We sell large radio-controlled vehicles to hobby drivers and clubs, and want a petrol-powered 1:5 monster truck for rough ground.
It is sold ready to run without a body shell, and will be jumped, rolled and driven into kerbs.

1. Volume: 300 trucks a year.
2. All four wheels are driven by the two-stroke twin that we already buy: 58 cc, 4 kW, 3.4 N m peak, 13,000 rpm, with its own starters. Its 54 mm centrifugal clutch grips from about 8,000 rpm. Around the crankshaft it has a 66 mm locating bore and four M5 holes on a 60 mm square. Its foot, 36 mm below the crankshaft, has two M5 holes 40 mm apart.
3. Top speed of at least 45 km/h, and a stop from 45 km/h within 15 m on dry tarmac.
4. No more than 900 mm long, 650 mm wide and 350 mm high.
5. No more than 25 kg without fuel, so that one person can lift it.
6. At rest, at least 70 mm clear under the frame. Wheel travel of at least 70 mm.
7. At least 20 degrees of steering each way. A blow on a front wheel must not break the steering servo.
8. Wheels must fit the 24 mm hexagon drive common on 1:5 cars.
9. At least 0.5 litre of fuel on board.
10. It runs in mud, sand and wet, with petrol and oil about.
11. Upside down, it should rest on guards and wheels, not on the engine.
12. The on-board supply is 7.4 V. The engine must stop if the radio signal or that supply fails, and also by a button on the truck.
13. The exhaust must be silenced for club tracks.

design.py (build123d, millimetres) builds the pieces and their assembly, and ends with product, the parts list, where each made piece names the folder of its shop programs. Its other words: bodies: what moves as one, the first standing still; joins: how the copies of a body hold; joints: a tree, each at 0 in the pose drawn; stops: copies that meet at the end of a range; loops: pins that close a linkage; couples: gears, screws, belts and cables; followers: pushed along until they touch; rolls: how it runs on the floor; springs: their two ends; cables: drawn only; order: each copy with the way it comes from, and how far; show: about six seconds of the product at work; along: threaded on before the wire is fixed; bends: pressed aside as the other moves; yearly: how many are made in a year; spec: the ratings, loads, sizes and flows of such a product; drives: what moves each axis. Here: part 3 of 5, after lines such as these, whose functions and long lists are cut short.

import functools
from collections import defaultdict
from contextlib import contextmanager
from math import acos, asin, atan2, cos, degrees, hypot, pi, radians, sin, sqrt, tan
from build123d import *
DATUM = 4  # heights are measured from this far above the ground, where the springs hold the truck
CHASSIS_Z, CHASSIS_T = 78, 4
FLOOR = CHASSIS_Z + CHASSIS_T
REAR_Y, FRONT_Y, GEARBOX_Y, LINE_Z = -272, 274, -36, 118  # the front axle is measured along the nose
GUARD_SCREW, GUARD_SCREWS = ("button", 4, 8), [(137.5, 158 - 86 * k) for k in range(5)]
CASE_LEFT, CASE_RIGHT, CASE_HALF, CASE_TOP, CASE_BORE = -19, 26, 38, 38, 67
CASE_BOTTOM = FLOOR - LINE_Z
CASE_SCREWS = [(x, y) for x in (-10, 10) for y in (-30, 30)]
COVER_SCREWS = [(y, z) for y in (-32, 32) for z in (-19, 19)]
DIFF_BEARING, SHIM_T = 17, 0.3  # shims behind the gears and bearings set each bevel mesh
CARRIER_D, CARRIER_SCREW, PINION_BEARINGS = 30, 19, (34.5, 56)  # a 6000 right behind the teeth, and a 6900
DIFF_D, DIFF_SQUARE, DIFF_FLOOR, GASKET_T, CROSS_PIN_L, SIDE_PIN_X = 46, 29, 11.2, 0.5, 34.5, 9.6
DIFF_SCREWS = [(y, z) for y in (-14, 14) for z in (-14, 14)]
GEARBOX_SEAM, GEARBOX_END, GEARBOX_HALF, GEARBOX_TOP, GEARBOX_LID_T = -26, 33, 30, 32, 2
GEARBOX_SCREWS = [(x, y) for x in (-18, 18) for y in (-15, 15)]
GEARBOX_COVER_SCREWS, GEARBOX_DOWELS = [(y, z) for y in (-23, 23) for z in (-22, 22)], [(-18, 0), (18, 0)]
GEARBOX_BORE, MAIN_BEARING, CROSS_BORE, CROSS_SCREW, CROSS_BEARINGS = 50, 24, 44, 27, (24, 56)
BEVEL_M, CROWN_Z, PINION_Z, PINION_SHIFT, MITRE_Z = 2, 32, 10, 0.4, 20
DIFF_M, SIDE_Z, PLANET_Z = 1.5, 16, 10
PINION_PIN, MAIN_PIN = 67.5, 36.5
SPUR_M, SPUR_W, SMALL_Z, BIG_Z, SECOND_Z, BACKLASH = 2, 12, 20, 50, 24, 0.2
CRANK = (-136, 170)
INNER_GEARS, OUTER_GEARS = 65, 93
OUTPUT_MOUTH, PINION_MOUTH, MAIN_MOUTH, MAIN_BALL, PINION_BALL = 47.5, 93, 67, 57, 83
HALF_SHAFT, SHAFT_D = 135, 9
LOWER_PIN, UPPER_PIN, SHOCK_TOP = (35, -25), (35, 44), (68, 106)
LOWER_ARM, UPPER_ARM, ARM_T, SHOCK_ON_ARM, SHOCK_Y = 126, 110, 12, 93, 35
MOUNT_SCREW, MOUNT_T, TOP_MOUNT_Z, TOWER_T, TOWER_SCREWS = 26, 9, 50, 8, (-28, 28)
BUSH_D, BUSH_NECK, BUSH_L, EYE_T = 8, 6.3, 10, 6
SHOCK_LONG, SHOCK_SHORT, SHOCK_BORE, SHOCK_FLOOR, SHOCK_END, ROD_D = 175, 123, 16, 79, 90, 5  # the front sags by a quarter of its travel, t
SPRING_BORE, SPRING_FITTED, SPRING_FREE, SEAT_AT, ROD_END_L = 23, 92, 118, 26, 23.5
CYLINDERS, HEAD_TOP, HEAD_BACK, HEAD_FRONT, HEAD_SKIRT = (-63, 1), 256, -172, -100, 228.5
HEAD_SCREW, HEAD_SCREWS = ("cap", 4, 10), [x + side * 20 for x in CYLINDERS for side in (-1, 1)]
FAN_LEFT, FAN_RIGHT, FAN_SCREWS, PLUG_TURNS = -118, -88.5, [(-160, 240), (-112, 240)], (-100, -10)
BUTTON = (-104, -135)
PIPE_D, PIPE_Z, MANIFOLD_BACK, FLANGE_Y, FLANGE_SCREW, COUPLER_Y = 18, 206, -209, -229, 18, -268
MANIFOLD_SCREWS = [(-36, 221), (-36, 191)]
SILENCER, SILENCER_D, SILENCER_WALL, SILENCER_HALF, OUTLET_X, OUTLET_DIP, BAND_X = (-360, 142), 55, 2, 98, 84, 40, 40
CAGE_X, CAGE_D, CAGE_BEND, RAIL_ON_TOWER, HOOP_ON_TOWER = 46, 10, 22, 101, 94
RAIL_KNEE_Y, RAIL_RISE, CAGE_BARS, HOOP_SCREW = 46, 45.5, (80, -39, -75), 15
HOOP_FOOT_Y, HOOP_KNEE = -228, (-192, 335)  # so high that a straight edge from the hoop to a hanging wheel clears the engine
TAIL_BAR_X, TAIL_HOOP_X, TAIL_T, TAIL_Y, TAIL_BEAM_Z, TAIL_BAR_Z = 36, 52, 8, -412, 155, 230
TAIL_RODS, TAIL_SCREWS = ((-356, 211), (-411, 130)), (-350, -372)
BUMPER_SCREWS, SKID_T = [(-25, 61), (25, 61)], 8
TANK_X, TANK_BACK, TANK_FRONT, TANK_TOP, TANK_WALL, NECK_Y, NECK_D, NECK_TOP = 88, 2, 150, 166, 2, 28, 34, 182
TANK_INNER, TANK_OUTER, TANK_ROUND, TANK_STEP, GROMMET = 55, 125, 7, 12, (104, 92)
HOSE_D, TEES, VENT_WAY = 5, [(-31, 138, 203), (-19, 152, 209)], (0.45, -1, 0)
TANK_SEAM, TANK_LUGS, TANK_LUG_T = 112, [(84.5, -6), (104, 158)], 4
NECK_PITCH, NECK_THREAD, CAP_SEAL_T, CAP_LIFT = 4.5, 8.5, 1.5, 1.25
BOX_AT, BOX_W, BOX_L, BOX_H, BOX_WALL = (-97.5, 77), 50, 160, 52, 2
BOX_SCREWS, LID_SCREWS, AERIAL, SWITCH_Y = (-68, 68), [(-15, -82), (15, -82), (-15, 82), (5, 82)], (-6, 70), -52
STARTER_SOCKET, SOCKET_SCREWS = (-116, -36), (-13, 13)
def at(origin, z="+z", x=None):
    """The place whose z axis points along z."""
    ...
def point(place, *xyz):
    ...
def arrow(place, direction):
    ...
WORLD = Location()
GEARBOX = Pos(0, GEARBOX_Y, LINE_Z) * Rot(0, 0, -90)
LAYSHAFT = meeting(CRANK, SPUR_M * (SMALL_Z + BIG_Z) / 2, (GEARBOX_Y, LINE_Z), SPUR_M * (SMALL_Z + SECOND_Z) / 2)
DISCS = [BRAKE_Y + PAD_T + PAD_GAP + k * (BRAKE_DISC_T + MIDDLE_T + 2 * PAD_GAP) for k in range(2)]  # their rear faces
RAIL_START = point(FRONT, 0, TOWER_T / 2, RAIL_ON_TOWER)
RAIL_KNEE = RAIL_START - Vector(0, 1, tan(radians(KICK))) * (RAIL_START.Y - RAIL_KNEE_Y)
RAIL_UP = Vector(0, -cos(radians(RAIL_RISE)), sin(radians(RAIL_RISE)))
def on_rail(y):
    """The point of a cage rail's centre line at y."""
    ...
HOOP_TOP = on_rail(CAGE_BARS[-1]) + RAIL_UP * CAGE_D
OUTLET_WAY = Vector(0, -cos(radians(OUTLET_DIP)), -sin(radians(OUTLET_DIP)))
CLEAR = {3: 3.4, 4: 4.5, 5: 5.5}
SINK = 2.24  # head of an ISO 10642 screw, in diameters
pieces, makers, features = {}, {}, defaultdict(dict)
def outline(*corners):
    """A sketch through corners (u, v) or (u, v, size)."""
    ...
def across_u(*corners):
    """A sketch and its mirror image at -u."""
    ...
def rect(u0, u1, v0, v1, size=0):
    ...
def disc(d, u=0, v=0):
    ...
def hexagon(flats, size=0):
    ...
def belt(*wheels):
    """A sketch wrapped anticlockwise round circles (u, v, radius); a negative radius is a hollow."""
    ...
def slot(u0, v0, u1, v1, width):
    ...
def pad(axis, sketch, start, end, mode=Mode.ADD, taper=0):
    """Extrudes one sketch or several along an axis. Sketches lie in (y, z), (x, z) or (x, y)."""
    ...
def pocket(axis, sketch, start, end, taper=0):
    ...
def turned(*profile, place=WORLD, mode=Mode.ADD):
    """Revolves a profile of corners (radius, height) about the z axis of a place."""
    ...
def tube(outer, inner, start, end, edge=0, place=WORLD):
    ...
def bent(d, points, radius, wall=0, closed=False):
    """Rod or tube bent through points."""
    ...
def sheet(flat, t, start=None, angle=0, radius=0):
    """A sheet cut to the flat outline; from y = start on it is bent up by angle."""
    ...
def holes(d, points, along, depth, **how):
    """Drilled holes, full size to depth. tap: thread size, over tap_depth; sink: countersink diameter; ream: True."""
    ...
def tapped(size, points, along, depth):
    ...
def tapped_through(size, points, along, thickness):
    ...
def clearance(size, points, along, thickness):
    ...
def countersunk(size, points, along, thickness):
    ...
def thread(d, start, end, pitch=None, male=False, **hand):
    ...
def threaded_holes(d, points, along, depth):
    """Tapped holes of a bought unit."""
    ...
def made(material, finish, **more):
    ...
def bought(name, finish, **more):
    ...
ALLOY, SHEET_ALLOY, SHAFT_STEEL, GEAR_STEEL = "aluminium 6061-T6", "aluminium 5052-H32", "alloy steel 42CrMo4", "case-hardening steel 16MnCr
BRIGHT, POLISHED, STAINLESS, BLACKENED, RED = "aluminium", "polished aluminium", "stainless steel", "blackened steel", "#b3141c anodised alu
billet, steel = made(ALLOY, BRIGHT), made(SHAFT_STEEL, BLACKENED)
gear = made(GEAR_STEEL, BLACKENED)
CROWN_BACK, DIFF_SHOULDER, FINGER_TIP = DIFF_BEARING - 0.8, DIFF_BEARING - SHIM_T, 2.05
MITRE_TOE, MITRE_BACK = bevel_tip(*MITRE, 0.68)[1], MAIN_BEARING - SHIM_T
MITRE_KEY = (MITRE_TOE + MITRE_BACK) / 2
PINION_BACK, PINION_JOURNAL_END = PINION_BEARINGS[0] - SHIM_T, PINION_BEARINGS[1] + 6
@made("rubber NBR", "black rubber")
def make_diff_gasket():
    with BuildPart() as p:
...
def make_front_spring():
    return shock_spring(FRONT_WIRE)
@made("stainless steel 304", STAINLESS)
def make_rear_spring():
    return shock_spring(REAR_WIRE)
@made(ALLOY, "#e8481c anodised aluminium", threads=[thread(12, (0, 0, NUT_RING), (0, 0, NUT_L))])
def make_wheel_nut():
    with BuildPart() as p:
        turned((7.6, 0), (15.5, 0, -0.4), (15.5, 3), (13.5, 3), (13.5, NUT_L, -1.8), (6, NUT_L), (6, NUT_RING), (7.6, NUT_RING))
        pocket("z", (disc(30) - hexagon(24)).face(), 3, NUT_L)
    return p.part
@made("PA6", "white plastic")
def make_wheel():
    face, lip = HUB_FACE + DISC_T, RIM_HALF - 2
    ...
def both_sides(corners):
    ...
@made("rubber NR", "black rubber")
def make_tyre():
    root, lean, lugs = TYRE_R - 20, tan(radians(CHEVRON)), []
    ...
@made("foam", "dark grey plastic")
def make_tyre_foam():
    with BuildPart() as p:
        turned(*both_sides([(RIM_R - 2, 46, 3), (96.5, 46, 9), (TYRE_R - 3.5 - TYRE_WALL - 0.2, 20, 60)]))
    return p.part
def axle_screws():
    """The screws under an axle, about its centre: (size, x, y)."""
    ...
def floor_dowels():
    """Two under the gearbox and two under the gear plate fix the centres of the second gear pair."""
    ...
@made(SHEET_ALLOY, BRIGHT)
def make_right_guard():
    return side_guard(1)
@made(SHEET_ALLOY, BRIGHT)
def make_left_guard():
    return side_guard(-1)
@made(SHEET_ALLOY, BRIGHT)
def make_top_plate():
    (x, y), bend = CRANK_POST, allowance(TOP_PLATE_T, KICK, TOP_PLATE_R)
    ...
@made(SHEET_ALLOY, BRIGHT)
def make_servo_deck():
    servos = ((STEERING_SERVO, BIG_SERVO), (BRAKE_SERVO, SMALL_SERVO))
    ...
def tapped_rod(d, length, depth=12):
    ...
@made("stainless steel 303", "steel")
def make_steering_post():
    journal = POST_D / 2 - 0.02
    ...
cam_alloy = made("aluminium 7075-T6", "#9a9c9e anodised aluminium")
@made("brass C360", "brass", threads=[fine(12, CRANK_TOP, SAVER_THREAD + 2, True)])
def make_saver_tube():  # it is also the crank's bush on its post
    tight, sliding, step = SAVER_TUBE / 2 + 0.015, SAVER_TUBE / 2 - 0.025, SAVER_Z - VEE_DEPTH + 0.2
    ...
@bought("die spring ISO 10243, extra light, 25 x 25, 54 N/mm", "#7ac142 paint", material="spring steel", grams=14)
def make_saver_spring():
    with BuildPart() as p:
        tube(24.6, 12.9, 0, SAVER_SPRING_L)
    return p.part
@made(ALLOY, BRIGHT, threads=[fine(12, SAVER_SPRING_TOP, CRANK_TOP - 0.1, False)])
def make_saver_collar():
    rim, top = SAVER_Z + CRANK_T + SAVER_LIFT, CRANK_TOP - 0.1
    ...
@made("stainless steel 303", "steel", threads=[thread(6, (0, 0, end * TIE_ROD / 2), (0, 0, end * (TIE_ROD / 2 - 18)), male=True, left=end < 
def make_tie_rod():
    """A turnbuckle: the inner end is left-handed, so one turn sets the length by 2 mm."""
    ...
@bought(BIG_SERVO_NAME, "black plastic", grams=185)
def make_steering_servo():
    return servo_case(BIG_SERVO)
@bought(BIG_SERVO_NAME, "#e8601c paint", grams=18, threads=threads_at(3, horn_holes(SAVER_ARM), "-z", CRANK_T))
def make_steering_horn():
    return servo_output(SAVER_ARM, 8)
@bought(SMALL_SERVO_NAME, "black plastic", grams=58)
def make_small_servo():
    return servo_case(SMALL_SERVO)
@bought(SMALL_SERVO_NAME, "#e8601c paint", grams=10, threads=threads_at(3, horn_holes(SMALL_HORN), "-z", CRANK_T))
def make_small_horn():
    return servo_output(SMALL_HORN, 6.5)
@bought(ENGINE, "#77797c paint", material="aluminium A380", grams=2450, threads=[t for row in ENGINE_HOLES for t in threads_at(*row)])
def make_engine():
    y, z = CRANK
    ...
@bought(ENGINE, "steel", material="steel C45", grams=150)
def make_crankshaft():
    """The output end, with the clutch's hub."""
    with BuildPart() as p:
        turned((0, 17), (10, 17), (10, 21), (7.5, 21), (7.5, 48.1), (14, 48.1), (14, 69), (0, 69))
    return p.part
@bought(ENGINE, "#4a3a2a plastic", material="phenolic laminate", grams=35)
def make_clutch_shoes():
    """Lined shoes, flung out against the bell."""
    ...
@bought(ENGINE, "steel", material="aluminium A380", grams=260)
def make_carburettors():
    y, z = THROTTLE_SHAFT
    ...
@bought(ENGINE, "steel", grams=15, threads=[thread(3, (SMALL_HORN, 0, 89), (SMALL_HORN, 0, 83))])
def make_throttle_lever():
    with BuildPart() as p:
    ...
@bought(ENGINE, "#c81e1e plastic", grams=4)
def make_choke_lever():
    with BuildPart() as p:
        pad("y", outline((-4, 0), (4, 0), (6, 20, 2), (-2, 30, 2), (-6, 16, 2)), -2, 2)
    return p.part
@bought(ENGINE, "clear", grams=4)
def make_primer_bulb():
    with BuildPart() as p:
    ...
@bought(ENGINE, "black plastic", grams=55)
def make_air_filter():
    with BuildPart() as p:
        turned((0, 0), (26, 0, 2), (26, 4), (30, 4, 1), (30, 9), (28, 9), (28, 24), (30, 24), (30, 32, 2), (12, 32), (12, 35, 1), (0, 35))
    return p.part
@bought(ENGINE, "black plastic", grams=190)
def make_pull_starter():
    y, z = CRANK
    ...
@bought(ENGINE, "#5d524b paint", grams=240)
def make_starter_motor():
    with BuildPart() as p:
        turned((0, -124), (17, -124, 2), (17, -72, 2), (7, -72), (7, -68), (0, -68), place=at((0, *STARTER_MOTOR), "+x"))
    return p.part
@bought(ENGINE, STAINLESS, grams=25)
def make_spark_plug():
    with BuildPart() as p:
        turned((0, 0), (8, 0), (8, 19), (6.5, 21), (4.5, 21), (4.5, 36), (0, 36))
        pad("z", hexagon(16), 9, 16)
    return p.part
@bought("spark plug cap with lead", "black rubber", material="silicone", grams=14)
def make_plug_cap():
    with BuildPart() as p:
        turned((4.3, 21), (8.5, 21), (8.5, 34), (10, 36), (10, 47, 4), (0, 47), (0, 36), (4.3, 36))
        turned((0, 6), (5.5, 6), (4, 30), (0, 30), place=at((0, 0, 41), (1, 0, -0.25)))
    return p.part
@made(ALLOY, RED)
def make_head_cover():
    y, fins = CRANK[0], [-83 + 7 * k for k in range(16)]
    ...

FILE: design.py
@made(ALLOY, RED)
def make_fan_cover():
    y, top = CRANK[0], HEAD_TOP + 2
    outer = [(-196, 192), (-197, 206, 10), (-182, 218, 7), (-171, top, -3), (-98, top, -3), (-98, 226)]
    inner = [(-101, 226), (-101, top - 3, 5.5), (-168.5, top - 3, 5.5), (-179.5, 216, 10), (-193.5, 204.5, 7), (-193, 192)]
    with BuildPart() as p:
        pad("x", outline(*outer, *inner), FAN_LEFT + 3, FAN_RIGHT)
        pad("x", outline(*outer, (-170, 226, 8), (-184, 208, 8), (-190, 192)), FAN_LEFT, FAN_LEFT + 3)
        pocket("z", rect(BUTTON[0] - 6, BUTTON[0] + 6, BUTTON[1] - 13, BUTTON[1] + 13, 2.5), top - 3, top)
        countersunk(4, [(FAN_LEFT, *spot) for spot in FAN_SCREWS], "+x", 3)
    return p.part


@bought("snap-in start and stop switch, two buttons, 12 V 20 A", "#e02a2a plastic", grams=10)
def make_stop_button():
    with BuildPart() as p:
        pad("z", rect(-9, 9, -18, 18, 3), 0, 4, taper=10)
        pad("z", [rect(-6, 6, 2, 15, 2), rect(-6, 6, -15, -2, 2)], 4, 8, taper=8)
        pad("z", rect(-5.9, 5.9, -12.9, 12.9, 2.5), -9, 0)
        pad("z", rect(-6.5, 6.5, -5, 5), -4.5, -3.05)
    return p.part


@bought("XT60 socket 30 A in a screw-down holder", "#e8c81c plastic", grams=9)
def make_starter_socket():
    with BuildPart() as p:
        pad("z", rect(-8, 8, -17, 17, 3), 0, 4)
        pad("z", rect(-6, 6, -9, 9, 2), 4, 22)
        pocket("z", rect(-3.3, 3.3, -7, 7, 1), 14, 22)
        pocket("z", [disc(CLEAR[3], 0, y) for y in SOCKET_SCREWS], 0, 4)
    return p.part


# ---------------------------------------------------------------- exhaust; its flat faces are bedded in high-temperature sealant
@made(ALLOY, RED)
def make_manifold():
    low, high, back = 184, 228, MANIFOLD_BACK
    (sx, _), corner = MANIFOLD_SCREWS[0], (-86, -184)
    slope = Vector(-46 - corner[0], back - corner[1])
    with BuildPart() as p:
        pad("z", outline((-86, HEAD_BACK), corner, (-46, back), (27, back, -1.5), (27, HEAD_BACK)), low, high)
        pocket("z", [disc(3.2, *tuple(Vector(corner) + slope * (k + 1) / 11)[:2]) for k in range(10)], high - 12, high)  # flutes
        pocket("y", [slot(sx, z, sx, z + (z - PIPE_Z), 10.5) for _, z in MANIFOLD_SCREWS], back, HEAD_BACK - 16)
        pocket("y", rect(-75, 13, PIPE_Z - 7, PIPE_Z + 7, 6), HEAD_BACK - 11, HEAD_BACK)
        pocket("y", rect(-26, 18, PIPE_Z - 16, PIPE_Z + 16, 6), HEAD_BACK - 20, HEAD_BACK)  # plenum
        pocket("y", outline((25.5, high), (27, high), (27, high - 1.5)), back, HEAD_BACK)
        pocket("x", outline((back, high), (back + 1.5, high), (back, high - 1.5)), -50, 27)
        pocket("y", disc(15, 0, PIPE_Z), back, HEAD_BACK)
        clearance(5, [(x, HEAD_BACK, z) for x, z in MANIFOLD_SCREWS], "-y", 16)
        tapped(5, [(side * FLANGE_SCREW, back, PIPE_Z) for side in (-1, 1)], "+y", 11.5)
    return p.part


@billet
def make_exhaust_block():
    with BuildPart() as p:
        pad("y", rect(-26, 26, PIPE_Z - 18, PIPE_Z + 18, 3), FLANGE_Y, MANIFOLD_BACK)
        pocket("y", disc(15, 0, PIPE_Z), FLANGE_Y, MANIFOLD_BACK)
        clearance(5, [(side * FLANGE_SCREW, FLANGE_Y, PIPE_Z) for side in (-1, 1)], "+y", MANIFOLD_BACK - FLANGE_Y)
    return p.part


@made(ALLOY, POLISHED)
def make_exhaust_flange():
    with BuildPart() as p:
        pad("z", belt((0, 0, 14), (FLANGE_SCREW, 0, 7)) + belt((0, 0, 14), (-FLANGE_SCREW, 0, 7)), 0, 5)
        pad("z", disc(PIPE_D), 5, 34)
        holes(15, [(0, 0, 34)], "-z", 34.5)
        clearance(5, [(side * FLANGE_SCREW, 0, 5) for side in (-1, 1)], "-z", 5)
    return p.part


@bought("silicone exhaust coupler 18 x 27 x 52", "#3ddc28 plastic", material="silicone", grams=19)
def make_coupler():
    with BuildPart() as p:
        turned(*both_sides([(PIPE_D / 2 - 0.15, 26), (13.5, 26, 1), (13.5, 21.5), (12.5, 21), (12.5, 12), (13.5, 11.5)]))
    return p.part


@bought("worm-drive hose clip 20-32 x 9", "steel", grams=9)
def make_hose_clip():
    with BuildPart() as p:
        tube(25.6, 24.2, -4.3, 4.3)
        pad("x", rect(12.4, 20, -4, 4, 2), -8, 8)
        pad("x", Pos(16.4, 0) * hexagon(6), 8, 12)
    return p.part


@made(ALLOY, POLISHED)
def make_header():
    y, z = SILENCER
    with BuildPart() as p:
        bent(PIPE_D, [(0, COUPLER_Y, PIPE_Z), (0, y, PIPE_Z), (0, y, z + 11)], 40, wall=1.5)  # the bend's radius
    return p.part


SILENCER_BORE = SILENCER_D - 2 * SILENCER_WALL


@made(ALLOY, POLISHED)
def make_silencer_tube():
    r = SILENCER_D / 2
    with BuildPart() as p:
        pad("x", (disc(SILENCER_D) - disc(SILENCER_BORE)).face(), -SILENCER_HALF, SILENCER_HALF)
        holes(PIPE_D + 0.5, [(0, 0, r)], "-z", 8)
        holes(16.25, [Vector(side * OUTLET_X, 0, 0) + OUTLET_WAY * r for side in (-1, 1)], -OUTLET_WAY, 8)
    return p.part


@made(ALLOY, POLISHED)
def make_silencer_cap():
    r, spigot = SILENCER_D / 2 - 0.1, SILENCER_BORE / 2 - 0.1
    with BuildPart() as p:
        turned((0, 19), (17, 19, -0.6), (r, 5, 3), (r, 0), (spigot, 0), (spigot, -5, -0.5), (spigot - 2, -5), (spigot - 2, 4), (15, 16), (0, 16))
    return p.part


@made(ALLOY, POLISHED)
def make_outlet():
    with BuildPart() as p:
        pad("z", (disc(16) - disc(13)).face(), 14, 47)
    return p.part


@billet
def make_baffle():
    with BuildPart() as p:
        tube(SILENCER_BORE - 0.3, 0, 0, 4, -0.5)
        holes(8, [(15 * cos(k * pi / 3), 15 * sin(k * pi / 3), 4) for k in range(6)], "-z", 4.5)
    return p.part


BAND_FOOT = 38


@bought("stainless pipe clip 55 with M5 foot", STAINLESS, grams=22, threads=[thread(5, (0, 0, -BAND_FOOT), (0, 0, -BAND_FOOT + 10))])
def make_silencer_band():
    with BuildPart() as p:
        pad("x", disc(SILENCER_D + 2), -4.5, 4.5)
        pad("z", disc(8.8), -BAND_FOOT, 0)
        pad("x", rect(-33, -26, -7, 7, 2), -4, 4)
        pocket("x", disc(SILENCER_D), -5, 5)
        threaded_holes(5, [(0, 0, -BAND_FOOT)], "+z", 10)
    return p.part


BAND_POST = SILENCER[1] - BAND_FOOT - FLOOR


@billet
def make_silencer_post():
    with BuildPart() as p:
        tube(12, 5.5, 0, BAND_POST, -0.3)
    return p.part


# ---------------------------------------------------------------- cage, tail guard and bumper
@billet
def make_cage_rail():
    with BuildPart() as p:
        bent(CAGE_D, [tuple(v) for v in (RAIL_START, RAIL_KNEE, on_rail(CAGE_BARS[-1] - 6))], CAGE_BEND)
        clearance(4, [on_rail(y) + Vector(CAGE_D / 2, 0, 0) for y in CAGE_BARS], "-x", CAGE_D)
        tapped(4, [RAIL_START], RAIL_KNEE - RAIL_START, 13.5)
    return p.part


@billet
def make_cage_hoop():
    tower_face, z = REAR_Y + TOWER_T / 2, LINE_Z + HOOP_ON_TOWER
    leg = [(tower_face, z), (HOOP_FOOT_Y, z), HOOP_KNEE, (HOOP_TOP.Y, HOOP_TOP.Z)]
    with BuildPart() as p:
        bent(CAGE_D, [(-CAGE_X, *spot) for spot in leg] + [(CAGE_X, *spot) for spot in reversed(leg)], CAGE_BEND)
        clearance(4, [HOOP_TOP + RAIL_UP * CAGE_D / 2 + Vector(side * HOOP_SCREW, 0, 0) for side in (-1, 1)], -RAIL_UP, CAGE_D)
        tapped(4, [(side * CAGE_X, tower_face, z) for side in (-1, 1)], "+y", 13.5)
    return p.part


CAGE_BAR = 2 * CAGE_X - CAGE_D


@billet
def make_cage_bar():
    return tapped_rod(CAGE_D, CAGE_BAR)


@billet
def make_hoop_bar():
    blank = tapped_rod(CAGE_D, CAGE_BAR)
    with BuildPart() as p:
        add(blank)
        tapped_through(4, [(CAGE_D / 2, 0, CAGE_BAR / 2 + side * HOOP_SCREW) for side in (-1, 1)], "-x", CAGE_D)
    return p.part


HOSE_OFF = (CAGE_D + HOSE_D) / 2
ONE_HOSE, TWO_HOSES = [(HOSE_OFF, 0)], [(sqrt(HOSE_OFF**2 - HOSE_D**2 / 4), side * HOSE_D / 2) for side in (-1, 1)]


def cable_tie(hoses):
    """Drawn tight round a cage rod on z, and round the hoses that lie beside it."""
    band = lambda t: belt((0, 0, CAGE_D / 2 + t), *[(*spot, HOSE_D / 2 + t) for spot in hoses])
    with BuildPart() as p:
        pad("z", (band(1) - band(0)).face(), -1.25, 1.25)
        pad("z", Rot(0, 0, 70) * rect(CAGE_D / 2 + 0.4, CAGE_D / 2 + 4.4, -2.2, 2.2, 0.8), -2.2, 2.2)
    return p.part


@bought("cable tie 2.5 x 100, black", "black plastic", material="PA6", grams=0.3)
def make_black_tie():
    return cable_tie(ONE_HOSE)


@bought("cable tie 2.5 x 100, natural", "white plastic", material="PA6", grams=0.3)
def make_lead_tie():
    return cable_tie(ONE_HOSE)


@bought("cable tie 2.5 x 140, natural", "white plastic", material="PA6", grams=0.4)
def make_hose_tie():
    return cable_tie(TWO_HOSES)


@bought("cable tie 2.5 x 160, natural", "white plastic", material="PA6", grams=0.5)
def make_cross_tie():
    """It crosses itself under a cage bar on z, and carries two hoses that run along y."""
    eye = lambda t: slot(HOSE_OFF + 1.2, -HOSE_D / 2, HOSE_OFF + 1.2, HOSE_D / 2, HOSE_D + 2 * t)
    with BuildPart() as p:
        pad("z", (disc(CAGE_D + 2) - disc(CAGE_D)).face(), -1.25, 1.25)
        pad("y", (eye(1) - eye(0)).face(), -1.25, 1.25)
        pad("z", Rot(0, 0, 120) * rect(CAGE_D / 2 + 0.4, CAGE_D / 2 + 4.4, -2.2, 2.2, 0.8), -2.2, 2.2)
    return p.part


TAIL_BEAM_T = 8


@billet
def make_tail_bar():
    face, z, foot = REAR_Y - TOWER_T / 2, TAIL_BAR_Z, TAIL_BEAM_Z + TAIL_BEAM_T
    with BuildPart() as p:
        pad("x", outline((face, z + 5), (-305, z + 5, 25), (TAIL_Y - 5, 196, 14), (TAIL_Y - 5, foot), (TAIL_Y + 5, foot), (TAIL_Y + 5, 189, 6), (-303, z - 5, 15), (face, z - 5)), -TAIL_T / 2, TAIL_T / 2)
        clearance(4, [(TAIL_T / 2, *TAIL_RODS[0])], "-x", TAIL_T)
        tapped(4, [(0, face, z)], "-y", 13.5)
        tapped(4, [(0, TAIL_Y, foot)], "+z", 9.5)
    return p.part


@billet
def make_tail_hoop():
    with BuildPart() as p:
        pad("x", outline((TAIL_Y - 5, TAIL_BEAM_Z), (TAIL_Y - 5, 116, 20), (-386, FLOOR, 20), (-342, FLOOR), (-342, FLOOR + 11, 5), (-381, FLOOR + 11, 9), (TAIL_Y + 6, 120, 9), (TAIL_Y + 6, TAIL_BEAM_Z)), -TAIL_T / 2, TAIL_T / 2)
        clearance(4, [(TAIL_T / 2, *TAIL_RODS[1])], "-x", TAIL_T)
        tapped(4, [(0, TAIL_Y, TAIL_BEAM_Z)], "-z", 9.5)
        tapped_through(4, [(0, y, FLOOR) for y in TAIL_SCREWS], "+z", 11)
    return p.part


@billet
def make_tail_beam():
    with BuildPart() as p:
        pad("z", rect(-TAIL_HOOP_X - 6, TAIL_HOOP_X + 6, -6, 6, 3), 0, TAIL_BEAM_T)
        clearance(4, [(side * x, 0, TAIL_BEAM_T) for x in (TAIL_BAR_X, TAIL_HOOP_X) for side in (-1, 1)], "-z", TAIL_BEAM_T)
    return p.part


@made(ALLOY, POLISHED)
def make_upper_tail_rod():
    return tapped_rod(8, 2 * TAIL_BAR_X - TAIL_T, 9.5)


@billet
def make_lower_tail_rod():
    return tapped_rod(8, 2 * TAIL_HOOP_X - TAIL_T, 9.5)


@made("PA12", "white plastic")
def make_bumper():
    """About the centre of the front axle, square to the nose."""
    floor, foot = CASE_BOTTOM, CASE_BOTTOM + SKID_T
    upper, lower = [(102, 68, 39), (56, 90, 45)], [(56, 98, 18), (102, 74, 16)]
    mirror_x = lambda points: [(-x, y, z) for x, y, z in reversed(points)]
    with BuildPart() as p:
        bent(9, [*upper, *mirror_x(upper), *mirror_x(lower), *lower], 9, closed=True)
        bent(8, [(52, 90, 45), (37, 86, 70), (-37, 86, 70), (-52, 90, 45)], 10)
        for x in (-24, 24):
            bent(7, [(x, 98, 18), (x, 90, 45)], 0)
        for side in (-1, 1):
            bent(6, [(side * 66, 92.8, 17.6), (side * 66, 85.2, 43.7)], 0)
        pad("x", outline((52, floor), (78, floor, 14), (100.5, 17), (95.5, 18.5), (74.5, foot, 9), (52, foot)), -42, 42)  # skid
        for x in (-40, 0, 40):
            pad("x", outline((66, foot - 1), (77, foot - 1), (97, 16), (93, 17)), x - 1.5, x + 1.5)
        clearance(4, [(x, y, foot) for x, y in BUMPER_SCREWS], "-z", SKID_T)
    return p.part


# ---------------------------------------------------------------- tank and radio box
def tank_plan(inset):
    """The tank at its seam; the corner by the steering is cut off."""
    plan = outline((TANK_INNER, TANK_BACK, 10), (TANK_OUTER, TANK_BACK, 10), (TANK_OUTER, TANK_FRONT, 10), (TANK_X, TANK_FRONT, 12), (TANK_INNER, 79, 20))
    return Face(plan.outer_wire().offset_2d(-inset)) if inset else plan


def tank_form(inset, end):
    """The tank from its seam to its floor or its top: the outside, or less its wall the room inside."""
    up = end > TANK_SEAM
    with BuildPart() as p:
        pad("z", tank_plan(inset), TANK_SEAM, end - inset if up else end + inset, taper=1)
        fillet(p.faces().sort_by(Axis.Z)[-1 if up else 0].edges(), TANK_ROUND - inset)
        if up:  # a shoulder on the inner side
            x, ledge = TANK_INNER + inset, TANK_TOP - TANK_STEP - inset
            pocket("y", outline((x - 3 - inset / 2, ledge - 7), (x + 3 - inset / 2, ledge, 4 - inset), (x + 9, ledge, 2 + inset), (x + 10.5, ledge + TANK_STEP, 4 - inset), (x + 15, ledge + TANK_STEP),
                                (x + 15, TANK_TOP + 1), (x - 3 - inset / 2, TANK_TOP + 1)), TANK_BACK, TANK_FRONT)
    return p.part


NECK = Pos(TANK_X, NECK_Y, 0)


def round_thread(radius, start, turns, place=WORLD):
    """The rounded ridge of a bottle thread."""
    line = place * Edge.make_helix(NECK_PITCH, turns * NECK_PITCH, radius, (0, 0, start))
    sweep(Plane(line @ 0, z_dir=line % 0) * disc(2.2), line, is_frenet=True)


@made("HDPE", "#ecebe2 plastic")
def make_tank_bottom():
    outside, room = tank_form(0, FLOOR), tank_form(TANK_WALL, FLOOR)
    with BuildPart() as p:
        add(outside)
        pad("z", [slot(x, y, x, y + inward * 9, 14) for (x, y), inward in zip(TANK_LUGS, (1, -1))], TANK_SEAM, TANK_SEAM - TANK_LUG_T, taper=1)
        add(room, mode=Mode.SUBTRACT)
        pad("z", (tank_plan(TANK_WALL / 2) - tank_plan(TANK_WALL)).face(), TANK_SEAM, TANK_SEAM + 2)  # the weld's tongue
        pocket("z", [disc(CLEAR[4], *spot) for spot in TANK_LUGS], TANK_SEAM - TANK_LUG_T, TANK_SEAM)
    return p.part


@made("HDPE", "#ecebe2 plastic")
def make_tank():
    outside, room = tank_form(0, TANK_TOP), tank_form(TANK_WALL, TANK_TOP)
    with BuildPart() as p:
        add(outside)
        add(room, mode=Mode.SUBTRACT)
        pocket("z", tank_plan(TANK_WALL / 2), TANK_SEAM, TANK_SEAM + 2)
        pad("z", NECK * disc(NECK_D), TANK_TOP, NECK_TOP)
        round_thread(NECK_D / 2 - 0.2, NECK_TOP - NECK_THREAD, 1.4, NECK)
        pocket("z", NECK * disc(NECK_D - 2 * TANK_WALL), NECK_TOP, TANK_TOP - TANK_WALL, taper=-0.5)
        pocket("z", disc(16, *GROMMET), TANK_TOP - TANK_WALL, TANK_TOP)
    return p.part


@made("PP", "#f0eedd plastic")
def make_tank_cap():
    with BuildPart() as p:
        turned((0, 0), (NECK_D / 2 + 1, 0), (NECK_D / 2 + 1.25, -13), (20.3, -13), (20, 2.5, 1.5), (0, 2.5))
        round_thread(NECK_D / 2 + 1.38, -CAP_LIFT - NECK_THREAD - 1.7, 1.1)
        for k in range(12):
            pad("z", Rot(0, 0, 30 * k) * rect(19.2, 22.5, -1.5, 1.5, 1), -13, 0.5, taper=1)
        holes(6.2, [(0, 0, 2.5)], "-z", 3)
    return p.part

@made("rubber NBR", "black rubber")
def make_cap_seal():
    with BuildPart() as p:
        sheet((disc(NECK_D + 2) - disc(NECK_D - 8)).face(), CAP_SEAL_T)
    return p.part


VENT_GROOVE, VENT_Z, VENT_L = 1.2, 7.5, 15  # an O-ring 6 x 1.5 under the flange, squeezed by a fifth


@bought("vent elbow M6 with check valve, push-in for 5 mm hose", "#2440b8 plastic", grams=4, threads=[thread(6, (0, 0, -1), (0, 0, -7.5), male=True)])
def make_tank_vent():
    with BuildPart() as p:
        turned((0, -7.5), (3, -7.5, -0.5), (3, VENT_GROOVE), (4.9, VENT_GROOVE), (4.9, 0), (6, 0), (6, 2), (5, 2), (5, 13, 2), (0, 13))
        turned((0, 0), (4.5, 0), (4.5, VENT_L - 3), (5.5, VENT_L - 3), (5.5, VENT_L), (0, VENT_L), place=at((0, 0, VENT_Z), VENT_WAY))
    return p.part


TEE_LEG = 9


@bought("barbed tee for 3 x 5 fuel hose", "clear", material="acetal (POM)", grams=0.5)
def make_fuel_tee():
    with BuildPart() as p:
        pad("y", disc(3.6), -TEE_LEG, TEE_LEG)
        pad("x", disc(3.4), 0, TEE_LEG)
        pad("y", disc(5.4), -3, 3)
    return p.part


@bought("two-hole fuel grommet 16, NBR", "black rubber", material="rubber", grams=3)
def make_grommet():
    with BuildPart() as p:
        turned((0, 4), (7, 4), (12, 1.5), (12, 0), (8.4, 0), (8.4, -2.6), (9.2, -2.6), (7, -5), (0, -5))
        pocket("z", [disc(4.6, x, 0) for x in (-3.2, 3.2)], -5, 4)
    return p.part


@bought("weighted felt fuel filter", "steel", grams=12)
def make_fuel_filter():
    with BuildPart() as p:
        turned((0, 0), (6.5, 0, 1), (6.5, 18, 1), (2, 18), (2, 26), (0, 26))
    return p.part


@billet
def make_tank_post():
    return tapped_rod(10, TANK_SEAM - TANK_LUG_T - FLOOR, 9.2)


def box_plan(inset):
    """The box at its rim; the corner by the steering is cut off."""
    x, y = BOX_W / 2 - inset, BOX_L / 2 - inset
    return outline((-x, -y, 6 - inset), (x, -y, 6 - inset), (x, y - 24 + 0.6 * inset, 8 - inset), (x - 12 + 0.6 * inset, y, 6 - inset), (-x, y, 6 - inset))


def lid_lugs():
    return [slot(x, y, x, y * 0.98, 5.6) for x, y in LID_SCREWS]


CABLE_NOTCH, LANES, LANE_Z = -36, (-4.5, -1.5, 1.5, 4.5), BOX_H - 3.5


def notch(grow=0):
    return Pos(CABLE_NOTCH, BOX_H) * across_u((10 + grow, 0), (9 + grow, -7 - grow, 2))


@made("PA6", "black plastic")
def make_radio_box():
    with BuildPart() as p:
        pad("z", box_plan(0), BOX_H, 0, taper=1)
        pad("z", lid_lugs(), BOX_H, BOX_H - 8, taper=1)
        pocket("z", box_plan(BOX_WALL), BOX_H, BOX_WALL, taper=1)
        pocket("z", [disc(2.3, *spot) for spot in LID_SCREWS], BOX_H, BOX_H - 8)
        pocket("x", notch(), BOX_W / 2 - 4, BOX_W / 2)
        pocket("z", [disc(4.5, 0, y) for y in BOX_SCREWS], 0, BOX_WALL)
    return p.part


@bought("slit rubber grommet 20 x 7 for four leads", "black rubber", material="rubber", grams=1)
def make_lead_grommet():
    outside = BOX_W / 2
    with BuildPart() as p:
        pad("x", notch(1), outside - BOX_WALL - 1.1, outside + 1)
        pocket("x", (notch(2) - notch(0.2)).face(), outside - BOX_WALL - 0.1, outside)
        pocket("x", [disc(2, CABLE_NOTCH + lane, LANE_Z) for lane in LANES], 0, BOX_W)
    return p.part


@made("PA6", "black plastic")
def make_box_lid():
    with BuildPart() as p:
        pad("z", (box_plan(0) + lid_lugs()).face(), 0, BOX_WALL)
        turned((0, 1), (4, 1), (3.6, 9), (0, 9), place=Pos(*AERIAL))
        pad("z", slot(0, -20, 0, 42, 26), BOX_WALL, BOX_WALL + 0.6, taper=10)
        pad("z", [rect(x - 0.6, x + 0.6, -25, 45) for x in (-21.5, 21.5)], 0, -2.5)  # locating ribs
        pocket("z", [disc(3.2, *spot) for spot in LID_SCREWS] + [disc(1.8, *AERIAL)], 0, BOX_WALL)
        pocket("z", disc(3.3, *AERIAL), BOX_WALL, 9)
        pocket("z", rect(-9.6, 9.6, SWITCH_Y - 6.45, SWITCH_Y + 6.45), 0, BOX_WALL)  # 19 x 13 rocker switch
    return p.part


@bought("aerial tube 3.2 x 85", "#d8d8d8 plastic", grams=1)
def make_aerial_tube():
    with BuildPart() as p:
        tube(3.2, 1.8, 0, 85)
    return p.part


@bought("SWITCH rocker", "black plastic")
def make_switch():
    with BuildPart() as p:
        pad("z", rect(-10.5, 10.5, -7.5, 7.5), 0, 2)
        pad("z", rect(-9.5, 9.5, -6.35, 6.35), -11, 0)
        pad("z", rect(-3.9, 3.9, -2.4, 2.4), -17, -11)
        pad("y", outline((-8.3, 2), (8.3, 2), (8.3, 5), (-8.3, 3)), -5, 5)
    return p.part


def block(width, length, height, radius):
    with BuildPart() as p:
        pad("y", rect(-width / 2, width / 2, 0, height, radius), -length / 2, length / 2)
    return p.part


@bought("Li-ion receiver pack 2S2P 7.4 V 5000 mAh 10 A, with protection, thermistor and plug", "#2a56a8 plastic", grams=195)
def make_battery():
    return block(37, 70, 37, 8)


@bought("in-line holder with mini blade fuse 10 A 32 V", "black plastic", grams=8)
def make_fuse():
    return block(11, 24, 20, 2)


@bought("2.4 GHz receiver, 4 channels, 7.4 V, with failsafe", "dark grey plastic", grams=12)
def make_receiver():
    return block(26, 36, 14, 2)


@bought("remote engine cut-off 7.4 V, earths the magneto when the signal or the supply fails", "#c81e1e plastic", grams=14)
def make_cut_off():
    return block(22, 30, 10, 2)


# ---------------------------------------------------------------- standard parts
HEADS = {"ISO4762": {3: 5.5, 4: 7, 5: 8.5}, "ISO7380": {3: 5.7, 4: 7.6, 5: 9.5}}
NUTS = {"ISO10511 M5": (5, 8, 6.2), "ISO10511 M3": (3, 5.5, 4), "ISO4035 M6": (6, 10, 3), "ISO4032 M3": (3, 5.5, 2.4)}
BEARINGS = {"6900": (10, 22, 6, 13.8), "6901": (12, 24, 6, 15.8), "6902": (15, 28, 7, 19.2), "6000": (10, 26, 8, 15.1), "6001": (12, 28, 8, 17.1)}  # all are 2RS bearings, sealed on both sides and greased for life


def make_screw(standard, d, length):
    with BuildPart() as p:
        if standard == "ISO10642":
            turned((0, 0), (SINK * d / 2, 0), (d / 2, -0.62 * d), (d / 2, -length, -0.1 * d), (0, -length))
        elif standard in HEADS:
            r, height = HEADS[standard][d] / 2, d if standard == "ISO4762" else 0.55 * d
            turned((0, height), (r, height, -0.1 * d if standard == "ISO4762" else 0.45 * d), (r, 0), (d / 2, 0), (d / 2, -length, -0.12 * d), (0, -length))
        elif standard == "TAPPING":
            turned((0, 2.4), (2.75, 2.4, 1), (2.75, 0), (d / 2, 0), (d / 2, 2.3 - length), (0.3, -length), (0, -length))
        else:
            tube(d, 0, -length, 0, -0.12 * d)
        if standard.startswith("ISO"):
            top = p.part.bounding_box().max.Z
            pocket("z", hexagon({"ISO4762": 0.8, "ISO4026": 0.5}.get(standard, 0.6) * d), top - 0.4 * d, top)
    return p.part


def make_ring(outer, inner, start, end, edge=0):
    with BuildPart() as p:
        tube(outer, inner, start, end, edge)
    return p.part


def make_nut(d, flats, height):
    with BuildPart() as p:
        pad("z", hexagon(flats), 0, height)
        pocket("z", disc(d), 0, height)
    return p.part


def make_o_ring(bore, cord):
    with BuildPart() as p:
        Torus((bore + cord) / 2, cord / 2)
    return p.part


CLIP_T, CLIP_GROOVE = 0.7, 0.75


def make_hinge_pin(grip):
    """From under its head down to the groove of its clip."""
    groove, end = -grip - CLIP_GROOVE, -grip - 2.5
    with BuildPart() as p:
        turned((0, 1.5), (4.5, 1.5, -0.4), (4.5, 0), (3, 0), (3, -grip), (2.5, -grip), (2.5, groove), (3, groove), (3, end, -0.6), (0, end))
    return p.part


@bought("DIN6799 5", BLACKENED)
def make_pin_clip():
    with BuildPart() as p:
        pad("z", (disc(11) - disc(5) - rect(0, 6, -2.05, 2.05)).face(), 0, CLIP_T)
    return p.part


@bought("thin nut ISO 4035 M6 left-hand", "steel", material="bolt steel 23MnB4", threads=[thread(6, (0, 0, 0), (0, 0, 3), left=True)])
def make_left_hand_nut():
    return make_nut(*NUTS["ISO4035 M6"])


@bought("large washer DIN 9021 M3", "steel", material="mild steel S235")
def make_piston_washer():
    return make_ring(9, 3.2, 0, PISTON_WASHER_T)


@bought("parallel key DIN 6885 A 4 x 4 x 10", "steel", material="steel C45")
def make_key():
    with BuildPart() as p:
        pad("z", slot(-3, 0, 3, 0, 4), 0, 4)
    return p.part


@bought("large washer DIN 9021 M5", "steel", material="mild steel S235")
def make_large_washer():
    return make_ring(15, 5.3, 0, 1.2)


SPRING_WASHER_T = 1.2


@bought("spring lock washer DIN 7980 M4", "zinc steel", material="spring steel")
def make_lock_washer():
    return make_ring(7, 4.1, 0, SPRING_WASHER_T)


def standard(name, catalogue, finish, maker, *sizes, **more):
    """Lists a catalogue part once, and gives its name."""
    if name not in pieces:
        pieces[name], makers[name] = {"bought": catalogue, "finish": finish, **more}, functools.cache(lambda: maker(*sizes))
    return name


# ---------------------------------------------------------------- putting it together
places, bodies = defaultdict(list), defaultdict(list, frame=[])
joins, joints, loops, couples, followers, stops, springs, bends, drives, wheels, order = ([] for _ in range(11))
benches = [order]
SCREWS = {"cap": "ISO4762", "button": "ISO7380", "sunk": "ISO10642", "set": "ISO4026"}
PIN_STEEL = "bearing steel 100Cr6"


def spot_of(place):
    return tuple(point(Pos(0, 0, DATUM) * place, 0, 0, 0))


def copy_of(name, place, body):
    places[name].append(Pos(0, 0, DATUM) * place)
    bodies[body].append(f"{name}-{len(places[name])}")
    return bodies[body][-1]


def step(copies, place, come, travel, **how):
    """come: the side that it comes from, named in the place's own axes, or a vector of the truck."""
    direction = arrow(place, come) if isinstance(come, str) else come.normalized()
    benches[-1].append({"put": copies, **(how or {"from": tuple(direction), "travel": travel})})


def put(name, place, body="frame", come="+z", travel=40, **how):
    copy = copy_of(name, place, body)
    step([copy], place, come, travel, **how)
    return copy


def put_unit(parts, come="+z", travel=40):
    """The parts (name, place, body) of one bought unit."""
    copies = [copy_of(*part) for part in parts]
    step(copies, parts[0][1], come, travel)
    return copies


@contextmanager
def group(name, place, come, travel=60, **how):
    """What is put together aside, and goes in as one."""
    benches.append([])
    yield
    steps = benches.pop()
    benches[-1].append({"group": name, "steps": steps})
    step(["@" + name], place, come, travel, **how)


def join(how, copy, *others):
    joins.extend([copy, other, how] for other in others)


def screw(kind, d, length, place, body="frame"):
    """Where no lock nut or lock washer holds it, a screw in metal goes in with medium-strength threadlocker."""
    finish = "zinc steel" if (kind, d, length) in (GUARD_SCREW, HEAD_SCREW) else BLACKENED
    name = standard(f"{kind.capitalize()} screw M{d}x{length}", f"{SCREWS[kind]} M{d}x{length}", finish, make_screw, SCREWS[kind], d, length)
    return put(name, place, body, travel=length + 1)


def screws(kind, d, length, frame, points, head, body="frame"):
    for spot in points:
        screw(kind, d, length, frame * at(spot, head), body)


def pin(d, length, middle, body, *pressed_in, coiled=False, **how):
    kind, catalogue = ("Spring pin", f"heavy coiled spring pin ISO 8748 {d}") if coiled else ("Pin", f"hardened dowel pin ISO 8734 {d} m6")
    name = standard(f"{kind} {d}x{length}", f"{catalogue} x {length}", "steel", make_ring, d, 0, 0, length, -0.1 * d, material="spring steel" if coiled else PIN_STEEL)
    copy = put(name, middle * Pos(0, 0, -length / 2), body, travel=length + 8, **how)
    join("press", copy, *pressed_in)
    return copy


def nut(catalogue, place, body):
    kind, size = catalogue.split()
    return put(standard(f"{'Lock nut' if kind == 'ISO10511' else 'Nut'} {size}", catalogue, "steel", make_nut, *NUTS[catalogue]), place, body, travel=18)


def stud(d, length, place, body):
    return put(standard(f"Stud M{d}x{length}", f"ROD M{d}x{length}", "steel", make_screw, "ROD", d, length), place, body, travel=20)


def o_ring(bore, cord, place, body, come, travel=40):
    return put(standard(f"O-ring {bore}x{cord}", f"ORING {bore}x{cord}", "black rubber", make_o_ring, bore, cord), place, body, come, travel)


def bearing(size, place, turns_with, stands_on, come="+z", travel=25):
    """Gives the inner and the outer ring."""
    bore, outside, width, split = BEARINGS[size]
    inner = standard(f"Bearing {size} inner", f"BEARING {size}", "steel", make_ring, split, bore, 0, width)
    outer = standard(f"Bearing {size} outer", f"BEARING {size}", "steel", make_ring, outside, split + 0.06, 0, width)
    return put_unit([(inner, place, turns_with), (outer, place, stands_on)], come, travel)


def shim(bore, outside, place, body, come, travel=20):
    name = standard(f"Shim {bore}x{outside}", f"hardened shim washer {bore} x {outside} x {SHIM_T}", "steel", make_ring, outside, bore + 0.1, 0, SHIM_T, material="spring steel")
    return put(name, place, body, come, travel)


def dowels(spots):
    for spot in spots:
        pin(4, 10, at((*spot, CHASSIS_Z + 5), "-z"), "frame", "Chassis-1")


def seat(rings, shaft, housing):
    for inner, outer in rings:
        join("press", inner, shaft)
        join("press", outer, housing)


def joint(name, kind, on, place, axis="+z", moves=None, **more):
    joints.append({"name": name, "type": kind, "on": on, "moves": moves or name, "at": spot_of(place), "axis": tuple(arrow(place, axis)), **more})


def loop(first, second, place, axis="+z", **more):
    loops.append({"between": [first, second], "at": spot_of(place), "axis": tuple(arrow(place, axis)), **more})


def couple(follows, drive, ratio, *between):
    couples.append({"follows": follows, "drive": drive, "ratio": ratio, "between": list(between)})


def floor_screw(size, length, spots, frame=WORLD, z=CHASSIS_Z):
    screws("sunk", size, length, frame, [(x, y, z) for x, y in spots], "-z")


def mesh(phase, teeth, centre, mate_teeth, mate_centre):
    """The angle at which a tooth of the mate stands."""
    toward = degrees(atan2(mate_centre[1] - centre[1], mate_centre[0] - centre[0]))
    return toward + 180 + 180 / mate_teeth - (phase - toward) * teeth / mate_teeth


def crosswise(centre, phase=0, side="+x"):
    """A shaft that lies across the truck."""
    return at((0, *centre), side, (0, cos(radians(phase)), sin(radians(phase))))


def key(shaft, middle, body):
    put("Key", shaft * at((3.5, 0, middle), "+x", "+z"), body, travel=10)


def end_screw(face, body):
    put("Large washer", face, body, travel=10)
    screw("button", 5, 10, face * Pos(0, 0, 1.2), body)


def keyed(name, shaft, start, body, inboard=False):
    """A spur gear on its key, under a washer and an end screw. Its hub points to the bearings."""
    key(shaft, start + (6.5 if inboard else 5.5), body)
    place = shaft * (at((0, 0, start + SPUR_W), "-z", "+x") if inboard else Pos(0, 0, start))
    wheel = put(name, place, body, travel=20)
    end_screw(place * Pos(0, 0, SPUR_W), body)
    return wheel


def cartridge(frame, body):
    """An axle's pinion with its cup and two bearings, screwed into the housing. Gives cup and pinion."""
    axis = frame * at((0, 0, 0), "+y", "+x")
    with group(f"{body} cartridge", axis, "+z", 45):
        carrier = put("Pinion carrier", axis)
        with group(f"{body} with bearing", axis, "-z", 50):  # the pinion stands on its head to take the 6000; a split plate behind the teeth then presses the outer ring home
            pinion = put("Bevel pinion", axis * Rot(0, 0, 90), body)
            shim(10, 14, axis * Pos(0, 0, PINION_BACK), body, "+z", 45)
            rings = [bearing("6000", axis * Pos(0, 0, PINION_BEARINGS[0]), body, "frame", travel=45)]
        rings.append(bearing("6900", axis * Pos(0, 0, PINION_BEARINGS[1]), body, "frame"))  # by a sleeve that bears on both rings
        seat(rings, pinion, carrier)
        cup = put("Pinion cup", axis, body, travel=20)
        pin(4, 16, axis * at((0, 0, PINION_PIN), "+y"), body, pinion, coiled=True)  # it takes up what the quench moves the hole
    screws("cap", 4, 12, axis, [(0, y, CASE_HALF + 5) for y in (-CARRIER_SCREW, CARRIER_SCREW)], "+z")
    return cup, pinion


def cover_screws(frame):
    screws("sunk", 4, 16, frame, [(-CASE_RIGHT, *spot) for spot in COVER_SCREWS], "-x")


MITRE_TURN = 180 / MITRE_Z
CROSS_PHASE = 180 + MITRE_TURN
LAY_PHASE = mesh(CROSS_PHASE, SECOND_Z, (GEARBOX_Y, LINE_Z), SMALL_Z, LAYSHAFT)
BELL_PHASE = mesh(LAY_PHASE, BIG_Z, LAYSHAFT, SMALL_Z, CRANK)


def cross_cartridge():
    """The mitre's thrust goes through its shim into the near bearing, and so into the carrier's shoulder. Gives the mitre."""
    body, axis, spun = "cross shaft", GEARBOX * at((0, 0, 0), "+y", "+x"), crosswise((GEARBOX_Y, LINE_Z), CROSS_PHASE)
    with group("cross cartridge", axis, "+z", 45):
        carrier = put("Cross carrier", axis)
        rings = [bearing("6001", axis * Pos(0, 0, CROSS_BEARINGS[0]), body, "frame", "-z")]
        put("Cross spacer", spun, body)
        rings.append(bearing("6001", axis * Pos(0, 0, CROSS_BEARINGS[1]), body, "frame"))
        seat(rings, put("Cross shaft", spun, body, travel=60), carrier)
        shim(12, 17, spun * Pos(0, 0, MITRE_BACK), body, "-z")
        key(spun, MITRE_KEY + 0.4, body)
        mitre = put("Mitre gear", spun, body, "-z", 20)
        end_screw(spun * at((0, 0, MITRE_TOE), "-z", "+x"), body)
    screws("cap", 5, 16, axis, [(0, y, GEARBOX_HALF + 5) for y in (-CROSS_SCREW, CROSS_SCREW)], "+z")
    keyed("Second wheel", spun, INNER_GEARS, body)
    joint(body, "hinge", "frame", axis * Pos(0, 0, CROSS_BEARINGS[0]))
    return mitre


def gearbox():
    body = "main shaft"
    ahead, behind = (GEARBOX * at((0, 0, 0), side, "+y") for side in ("-x", "+x"))

    def main_cup(axis, rings, holder):
        cup = put("Main cup", axis, body)
        seat([rings], cup, holder)
        return cup

    with group("gearbox", WORLD, "+z", 90):
        housing = put("Gearbox housing", GEARBOX)
        cups = [main_cup(behind, bearing("6902", behind * Pos(0, 0, MAIN_BEARING), body, "frame", "-z", 65), housing)]
        with group("main shaft", ahead, "+z", 90):
            shaft = put("Main shaft", ahead, body)
            key(ahead, MITRE_KEY, body)
            mitre = put("Mitre gear", ahead, body)
            shim(12, 17, ahead * Pos(0, 0, MITRE_BACK), body, "+z", 30)
        with group("gearbox cover", ahead, "+z", 40):
            cover = put("Gearbox cover", GEARBOX)
            rings = bearing("6902", ahead * Pos(0, 0, MAIN_BEARING), body, "frame", "-z")
        screws("sunk", 4, 16, GEARBOX, [(-GEARBOX_END, *spot) for spot in GEARBOX_COVER_SCREWS], "-x")
        cups.append(main_cup(ahead, rings, cover))
        for axis in (behind, ahead):
            pin(4, 16, axis * at((0, 0, MAIN_PIN), "+y"), body, shaft)
        for y, disc_body in zip(DISCS, ("rear disc", "front disc")):
            put("Brake disc", ahead * Pos(0, 0, y - GEARBOX_Y), disc_body)
        cross_mitre = cross_cartridge()
        put("Gearbox lid", GEARBOX * Pos(0, 0, GEARBOX_TOP))
        screws("cap", 4, 8, GEARBOX, [(*spot, GEARBOX_TOP + GEARBOX_LID_T) for spot in GEARBOX_SCREWS], "+z")
    dowels(floor_dowels()[:2])
    floor_screw(5, 12, GEARBOX_SCREWS, GEARBOX, CASE_BOTTOM - CHASSIS_T)
    joint(body, "hinge", "frame", ahead * Pos(0, 0, MAIN_BEARING))
    couple(body, "cross shaft", -1, mitre, cross_mitre)
    return cups


def centre_shaft_in(end, length, side, cup):
    """Gives the drive pin of its far end."""
    axis, body = at((0, GEARBOX_Y + side * MAIN_BALL, LINE_Z), (0, side, 0), "+x"), f"{end} centre shaft"
    with group(body, axis, "+z", 30):
        shaft = put(body.capitalize(), axis, body)
        pins = [pin(5, 24, axis * at((0, 0, z), "+y"), body, shaft) for z in (0, length)]
    joint(body, "hinge", "frame", axis, (0, 0, side))
    couple(body, "main shaft", 1, pins[0], cup)
    return pins[1]


def output(axis, holder, carrier, body):
    """One side of a differential. Gives the outer ring of its bearing, the output cup and the side gear."""
    axis = axis * Rot(0, 0, 90)
    shim(15, 18, axis * Pos(0, 0, DIFF_SHOULDER), carrier, "+z")
    inner, outer = bearing("6902", axis * Pos(0, 0, DIFF_BEARING), carrier, "frame")
    join("press", inner, holder)
    cup = put("Output cup", axis, body)
    o_ring(8, 1.5, axis * Pos(0, 0, DIFF_FLOOR + 0.9), carrier, "-z")
    across = axis * at((0, 0, SIDE_PIN_X), (1, 1, 0))
    pin(2.5, 12, across, body, path=[tuple(arrow(across, "+z") * 10.2), tuple(arrow(axis, "-z") * 40)])
    joint(body, "hinge", carrier, axis * Pos(0, 0, DIFF_BEARING))
    return outer, cup, put("Side gear", axis, body, "-z")


def differential(end, frame):
    """Gives the outer rings of its bearings, its output cups and its crown wheel."""
    body, outputs = f"{end} differential", [f"{corner_name(end, frame, turn)} output" for turn in (0, 180)]
    right, left = (frame * at((0, 0, 0), side, "+y") for side in ("+x", "-x"))
    with group(body, frame, "-x", 90):
        first = output(right, put("Diff cup", right, body), body, outputs[0])
        with group(f"{body} spider", frame, "-x", 40):
            for along, side in (("+y", "-z"), ("+z", "-y")):
                put("Cross pin", frame * at((0, 0, 0), along, side), body, "-y", 10)
            for k, along in enumerate(("+y", "-y", "+z", "-z"), 1):
                axis, planet_body = frame * at((0, 0, 0), along, "+x") * Rot(0, 0, 90), f"{end} planet {k}"
                planet = put("Planet gear", axis, planet_body, travel=15)
                put(standard("Shim", "ISO7089 M4", "steel", make_ring, 9, 4.3, 0, 0.8), axis * Pos(0, 0, 13.65), body, travel=10)
                joint(planet_body, "hinge", body, axis * Pos(0, 0, 11))
                couple(planet_body, outputs[0], -SIDE_Z / PLANET_Z, planet, first[2])
        put("Diff gasket", right * Pos(0, 0, -DIFF_FLOOR), body, "-z")
        with group(f"{body} crown", frame, "-x", 40):
            crown = put("Crown wheel", left, body)
            second = output(left, crown, body, outputs[1])
        screws("sunk", 3, 12, left, [(*spot, CROWN_BACK) for spot in DIFF_SCREWS], "+z", body)
    couple(outputs[1], planet_body, -PLANET_Z / SIDE_Z, second[2], planet)
    return (first[0], second[0]), (first[1], second[1]), crown


def corner_name(end, frame, turn):
    return f"{end} {'right' if arrow(frame * Rot(0, 0, turn), '+x').X > 0 else 'left'}"

def axle(end, frame, drive_pin):
    """The gear housing of an axle with its mounts and tower. Gives the output cups."""
    diff, pinion = f"{end} differential", f"{end} pinion"
    with group(f"{end} axle", frame, "-y", 40):
        housing = put("Gear housing", frame)
        rings, cups, crown = differential(end, frame)
        cover = put("Housing cover", frame, come="-x", travel=45)
        cover_screws(frame)
        join("press", rings[0], housing)
        join("press", rings[1], cover)
        pinion_cup, bevel = cartridge(frame, pinion)
    for side in (-1, 1):
        put("Pin mount", frame * Pos(0, side * (CASE_HALF + MOUNT_T / 2), 0), come="+y" if side > 0 else "-y", travel=20)
    for size in (4, 5):
        floor_screw(size, 12, [spot for d, *spot in axle_screws() if d == size], frame, CASE_BOTTOM - CHASSIS_T)
    with group(f"{end} tower", frame, "+z"):
        put("Top mount", frame)
        put(f"{end.capitalize()} tower", frame)
        screws("sunk", 4, 20, frame, [(x, 0, CASE_TOP) for x in TOWER_SCREWS], "-z")
    screws("sunk", 4, 20, frame, [(x, y, TOP_MOUNT_Z) for x, y in CASE_SCREWS if end == "rear" or y < 0], "+z")
    forward, right = ("+y", "+x") if end == "rear" else ("-y", "-x")
    joint(pinion, "hinge", "frame", frame * Pos(0, PINION_BEARINGS[0], 0), forward)
    joint(diff, "hinge", "frame", frame * Pos(DIFF_BEARING, 0, 0), right)
    couple(pinion, f"{end} centre shaft", 1, pinion_cup, drive_pin)
    couple(diff, pinion, PINION_Z / CROWN_Z, crown, bevel)
    return cups


def hinge_pin(half, middle, come, body, set_screw):
    """Head and clip keep it in; the set screw makes it turn with the arm."""
    grip = round(2 * half + 0.2, 1)
    name = standard(f"Hinge pin 6x{grip:.0f}", f"hardened and ground hinge pin 6 h6 with head and clip groove, grip {grip}", "steel", make_hinge_pin, grip, material=PIN_STEEL)
    head = middle * at((0, 0, 0), come, "-z") * Pos(0, 0, grip / 2)
    put(name, head, body, travel=grip + 5)
    put("Pin clip", head * Pos(0, 0, -grip - (CLIP_GROOVE + CLIP_T) / 2), body, "-x", 12)
    screw("set", 3, 3, middle * Pos(0, set_screw, ARM_T / 2), body)


def shock(name, corner, arm, y, arm_body):
    """Gives the pairs that meet at full droop and at full bump."""
    body, rod_body = name, f"{name} rod"
    top_eye, foot_eye = point(corner, SHOCK_TOP[0], y, SHOCK_TOP[1]), point(arm, SHOCK_ON_ARM, y, 0)
    length, pivot = (top_eye - foot_eye).length, arrow(corner, "+y")
    top, foot = (at(eye, down, pivot.cross(down)) for eye, down in ((top_eye, foot_eye - top_eye), (foot_eye, top_eye - foot_eye)))
    collar = top * Pos(0, 0, length - SEAT_AT - SPRING_FITTED)
    with group(name, top, "-z", 180):
        cylinder = put("Shock body", top, body)
        with group(f"{name} piston", top, "-z", 150):
            rod = put("Shock rod", foot, rod_body)
            rebound = put("Rebound stop", foot * Pos(0, 0, ROD_SHOULDER - REBOUND_T), rod_body, travel=15)
            join("press", rebound, rod)
            for layer, z in (("Piston washer", ROD_SHOULDER), ("Shock piston", PISTON_AT), ("Piston washer", PISTON_AT + PISTON_T)):
                put(layer, foot * Pos(0, 0, z), rod_body, travel=12)
            nut("ISO10511 M3", foot * Pos(0, 0, PISTON_AT + PISTON_T + PISTON_WASHER_T), rod_body)
        for z in (GLAND_FLOOR + 1.1, GLAND_FLOOR + 3.3):
            o_ring(5, 2, top * Pos(0, 0, z), body, "+z", 85)
        seal_cap = put("Seal cap", top, body, travel=80)
        put("Spring collar", collar, body, "-z", 45)
        o_ring(17, 1.5, top * Pos(0, 0, (CAP_FLOOR + BODY_TOP) / 2), body, "-z")
        put("Shock cap", top, body, "-z", 25)
        buffer = put("Buffer", foot * Pos(0, 0, SEAT_AT + 2), rod_body, "-z", 25)
        spring = put(f"{name.split()[0].capitalize()} spring", foot * Pos(0, 0, SEAT_AT), rod_body, "-z", 110)
        put("Spring seat", foot, rod_body, "-z", 20)
        put("Shock end", foot, rod_body, "-z", 20)
        put("Shock sleeve", foot * at((0, 0, 0), "+y"), arm_body, travel=15)
    put("Shock standoff", corner * at((SHOCK_TOP[0], y / SHOCK_Y * TOWER_T / 2, SHOCK_TOP[1]), (0, y, 0)), come=arrow(corner, "+z"))
    put("Pivot bush", corner * at((SHOCK_TOP[0], y, SHOCK_TOP[1]), (0, y, 0)) * Pos(0, 0, -BUSH_NECK / 2), travel=15)
    joint(body, "hinge", "frame", top, "+y")
    joint(rod_body, "slide", body, top * Pos(0, 0, SHOCK_FLOOR), range=[SHOCK_SHORT - length, SHOCK_LONG - length])
    loop(rod_body, arm_body, foot, "+y")
    springs.append({"copy": spring, "from": [rod_body, spot_of(foot * Pos(0, 0, SEAT_AT))], "to": [body, spot_of(collar)]})
    stops.extend([{"joint": rod_body, "at": SHOCK_LONG - length, "between": [rebound, cylinder]}, {"joint": rod_body, "at": SHOCK_SHORT - length, "between": [buffer, seal_cap]}])
    return [rebound, cylinder], [buffer, seal_cap]


def half_shaft(name, spindle, inner_ball, cup):
    """Gives the stub axle."""
    wheel, body, barrel_body = f"{name} wheel", f"{name} half shaft", f"{name} barrel"
    along, cross_pin = inner_ball - spindle.position, arrow(spindle, "+y")
    shaft_place = at(spindle.position, along, cross_pin.cross(along))
    barrel = at(spindle.position, arrow(shaft_place, "+x"), cross_pin.cross(arrow(shaft_place, "+x")))
    with group(body, spindle, "-z", 100):
        shaft = put("Half shaft", shaft_place, body)
        put("Joint barrel", barrel, barrel_body, travel=20)
        stub = put("Stub axle", spindle, wheel, travel=20)
        pin(4, 24, spindle * at((0, 0, 0), "+y"), wheel, stub)
        drive_pin = pin(5, 24, shaft_place * at((0, 0, HALF_SHAFT), "+x"), body, shaft)
        for place, mate in ((shaft_place, stub), (shaft_place * at((0, 0, HALF_SHAFT), "-z"), cup)):
            boot = put("Boot", place, body, in_place="opened")
            join("press", boot, shaft)
            bends.append([boot, mate])
    joint(barrel_body, "hinge", wheel, barrel, "+y")
    joint(body, "hinge", barrel_body, barrel)
    carrier = f"{name.split()[0]} differential"
    loops.append({"between": [f"{name} output", body], "type": "slot", "at": spot_of(Pos(inner_ball)), "along": (1, 0, 0)})
    couple(wheel, carrier, 1, drive_pin, cup)  # as on a straight run; in a bend the planets let the two wheels differ
    if f"{name} output" not in [pair["follows"] for pair in couples]:  # its pin leads this side gear, and the planets lead the other
        followers.append({"joint": f"{name} output", "between": [cup, drive_pin], "pushed": True})
    return stub
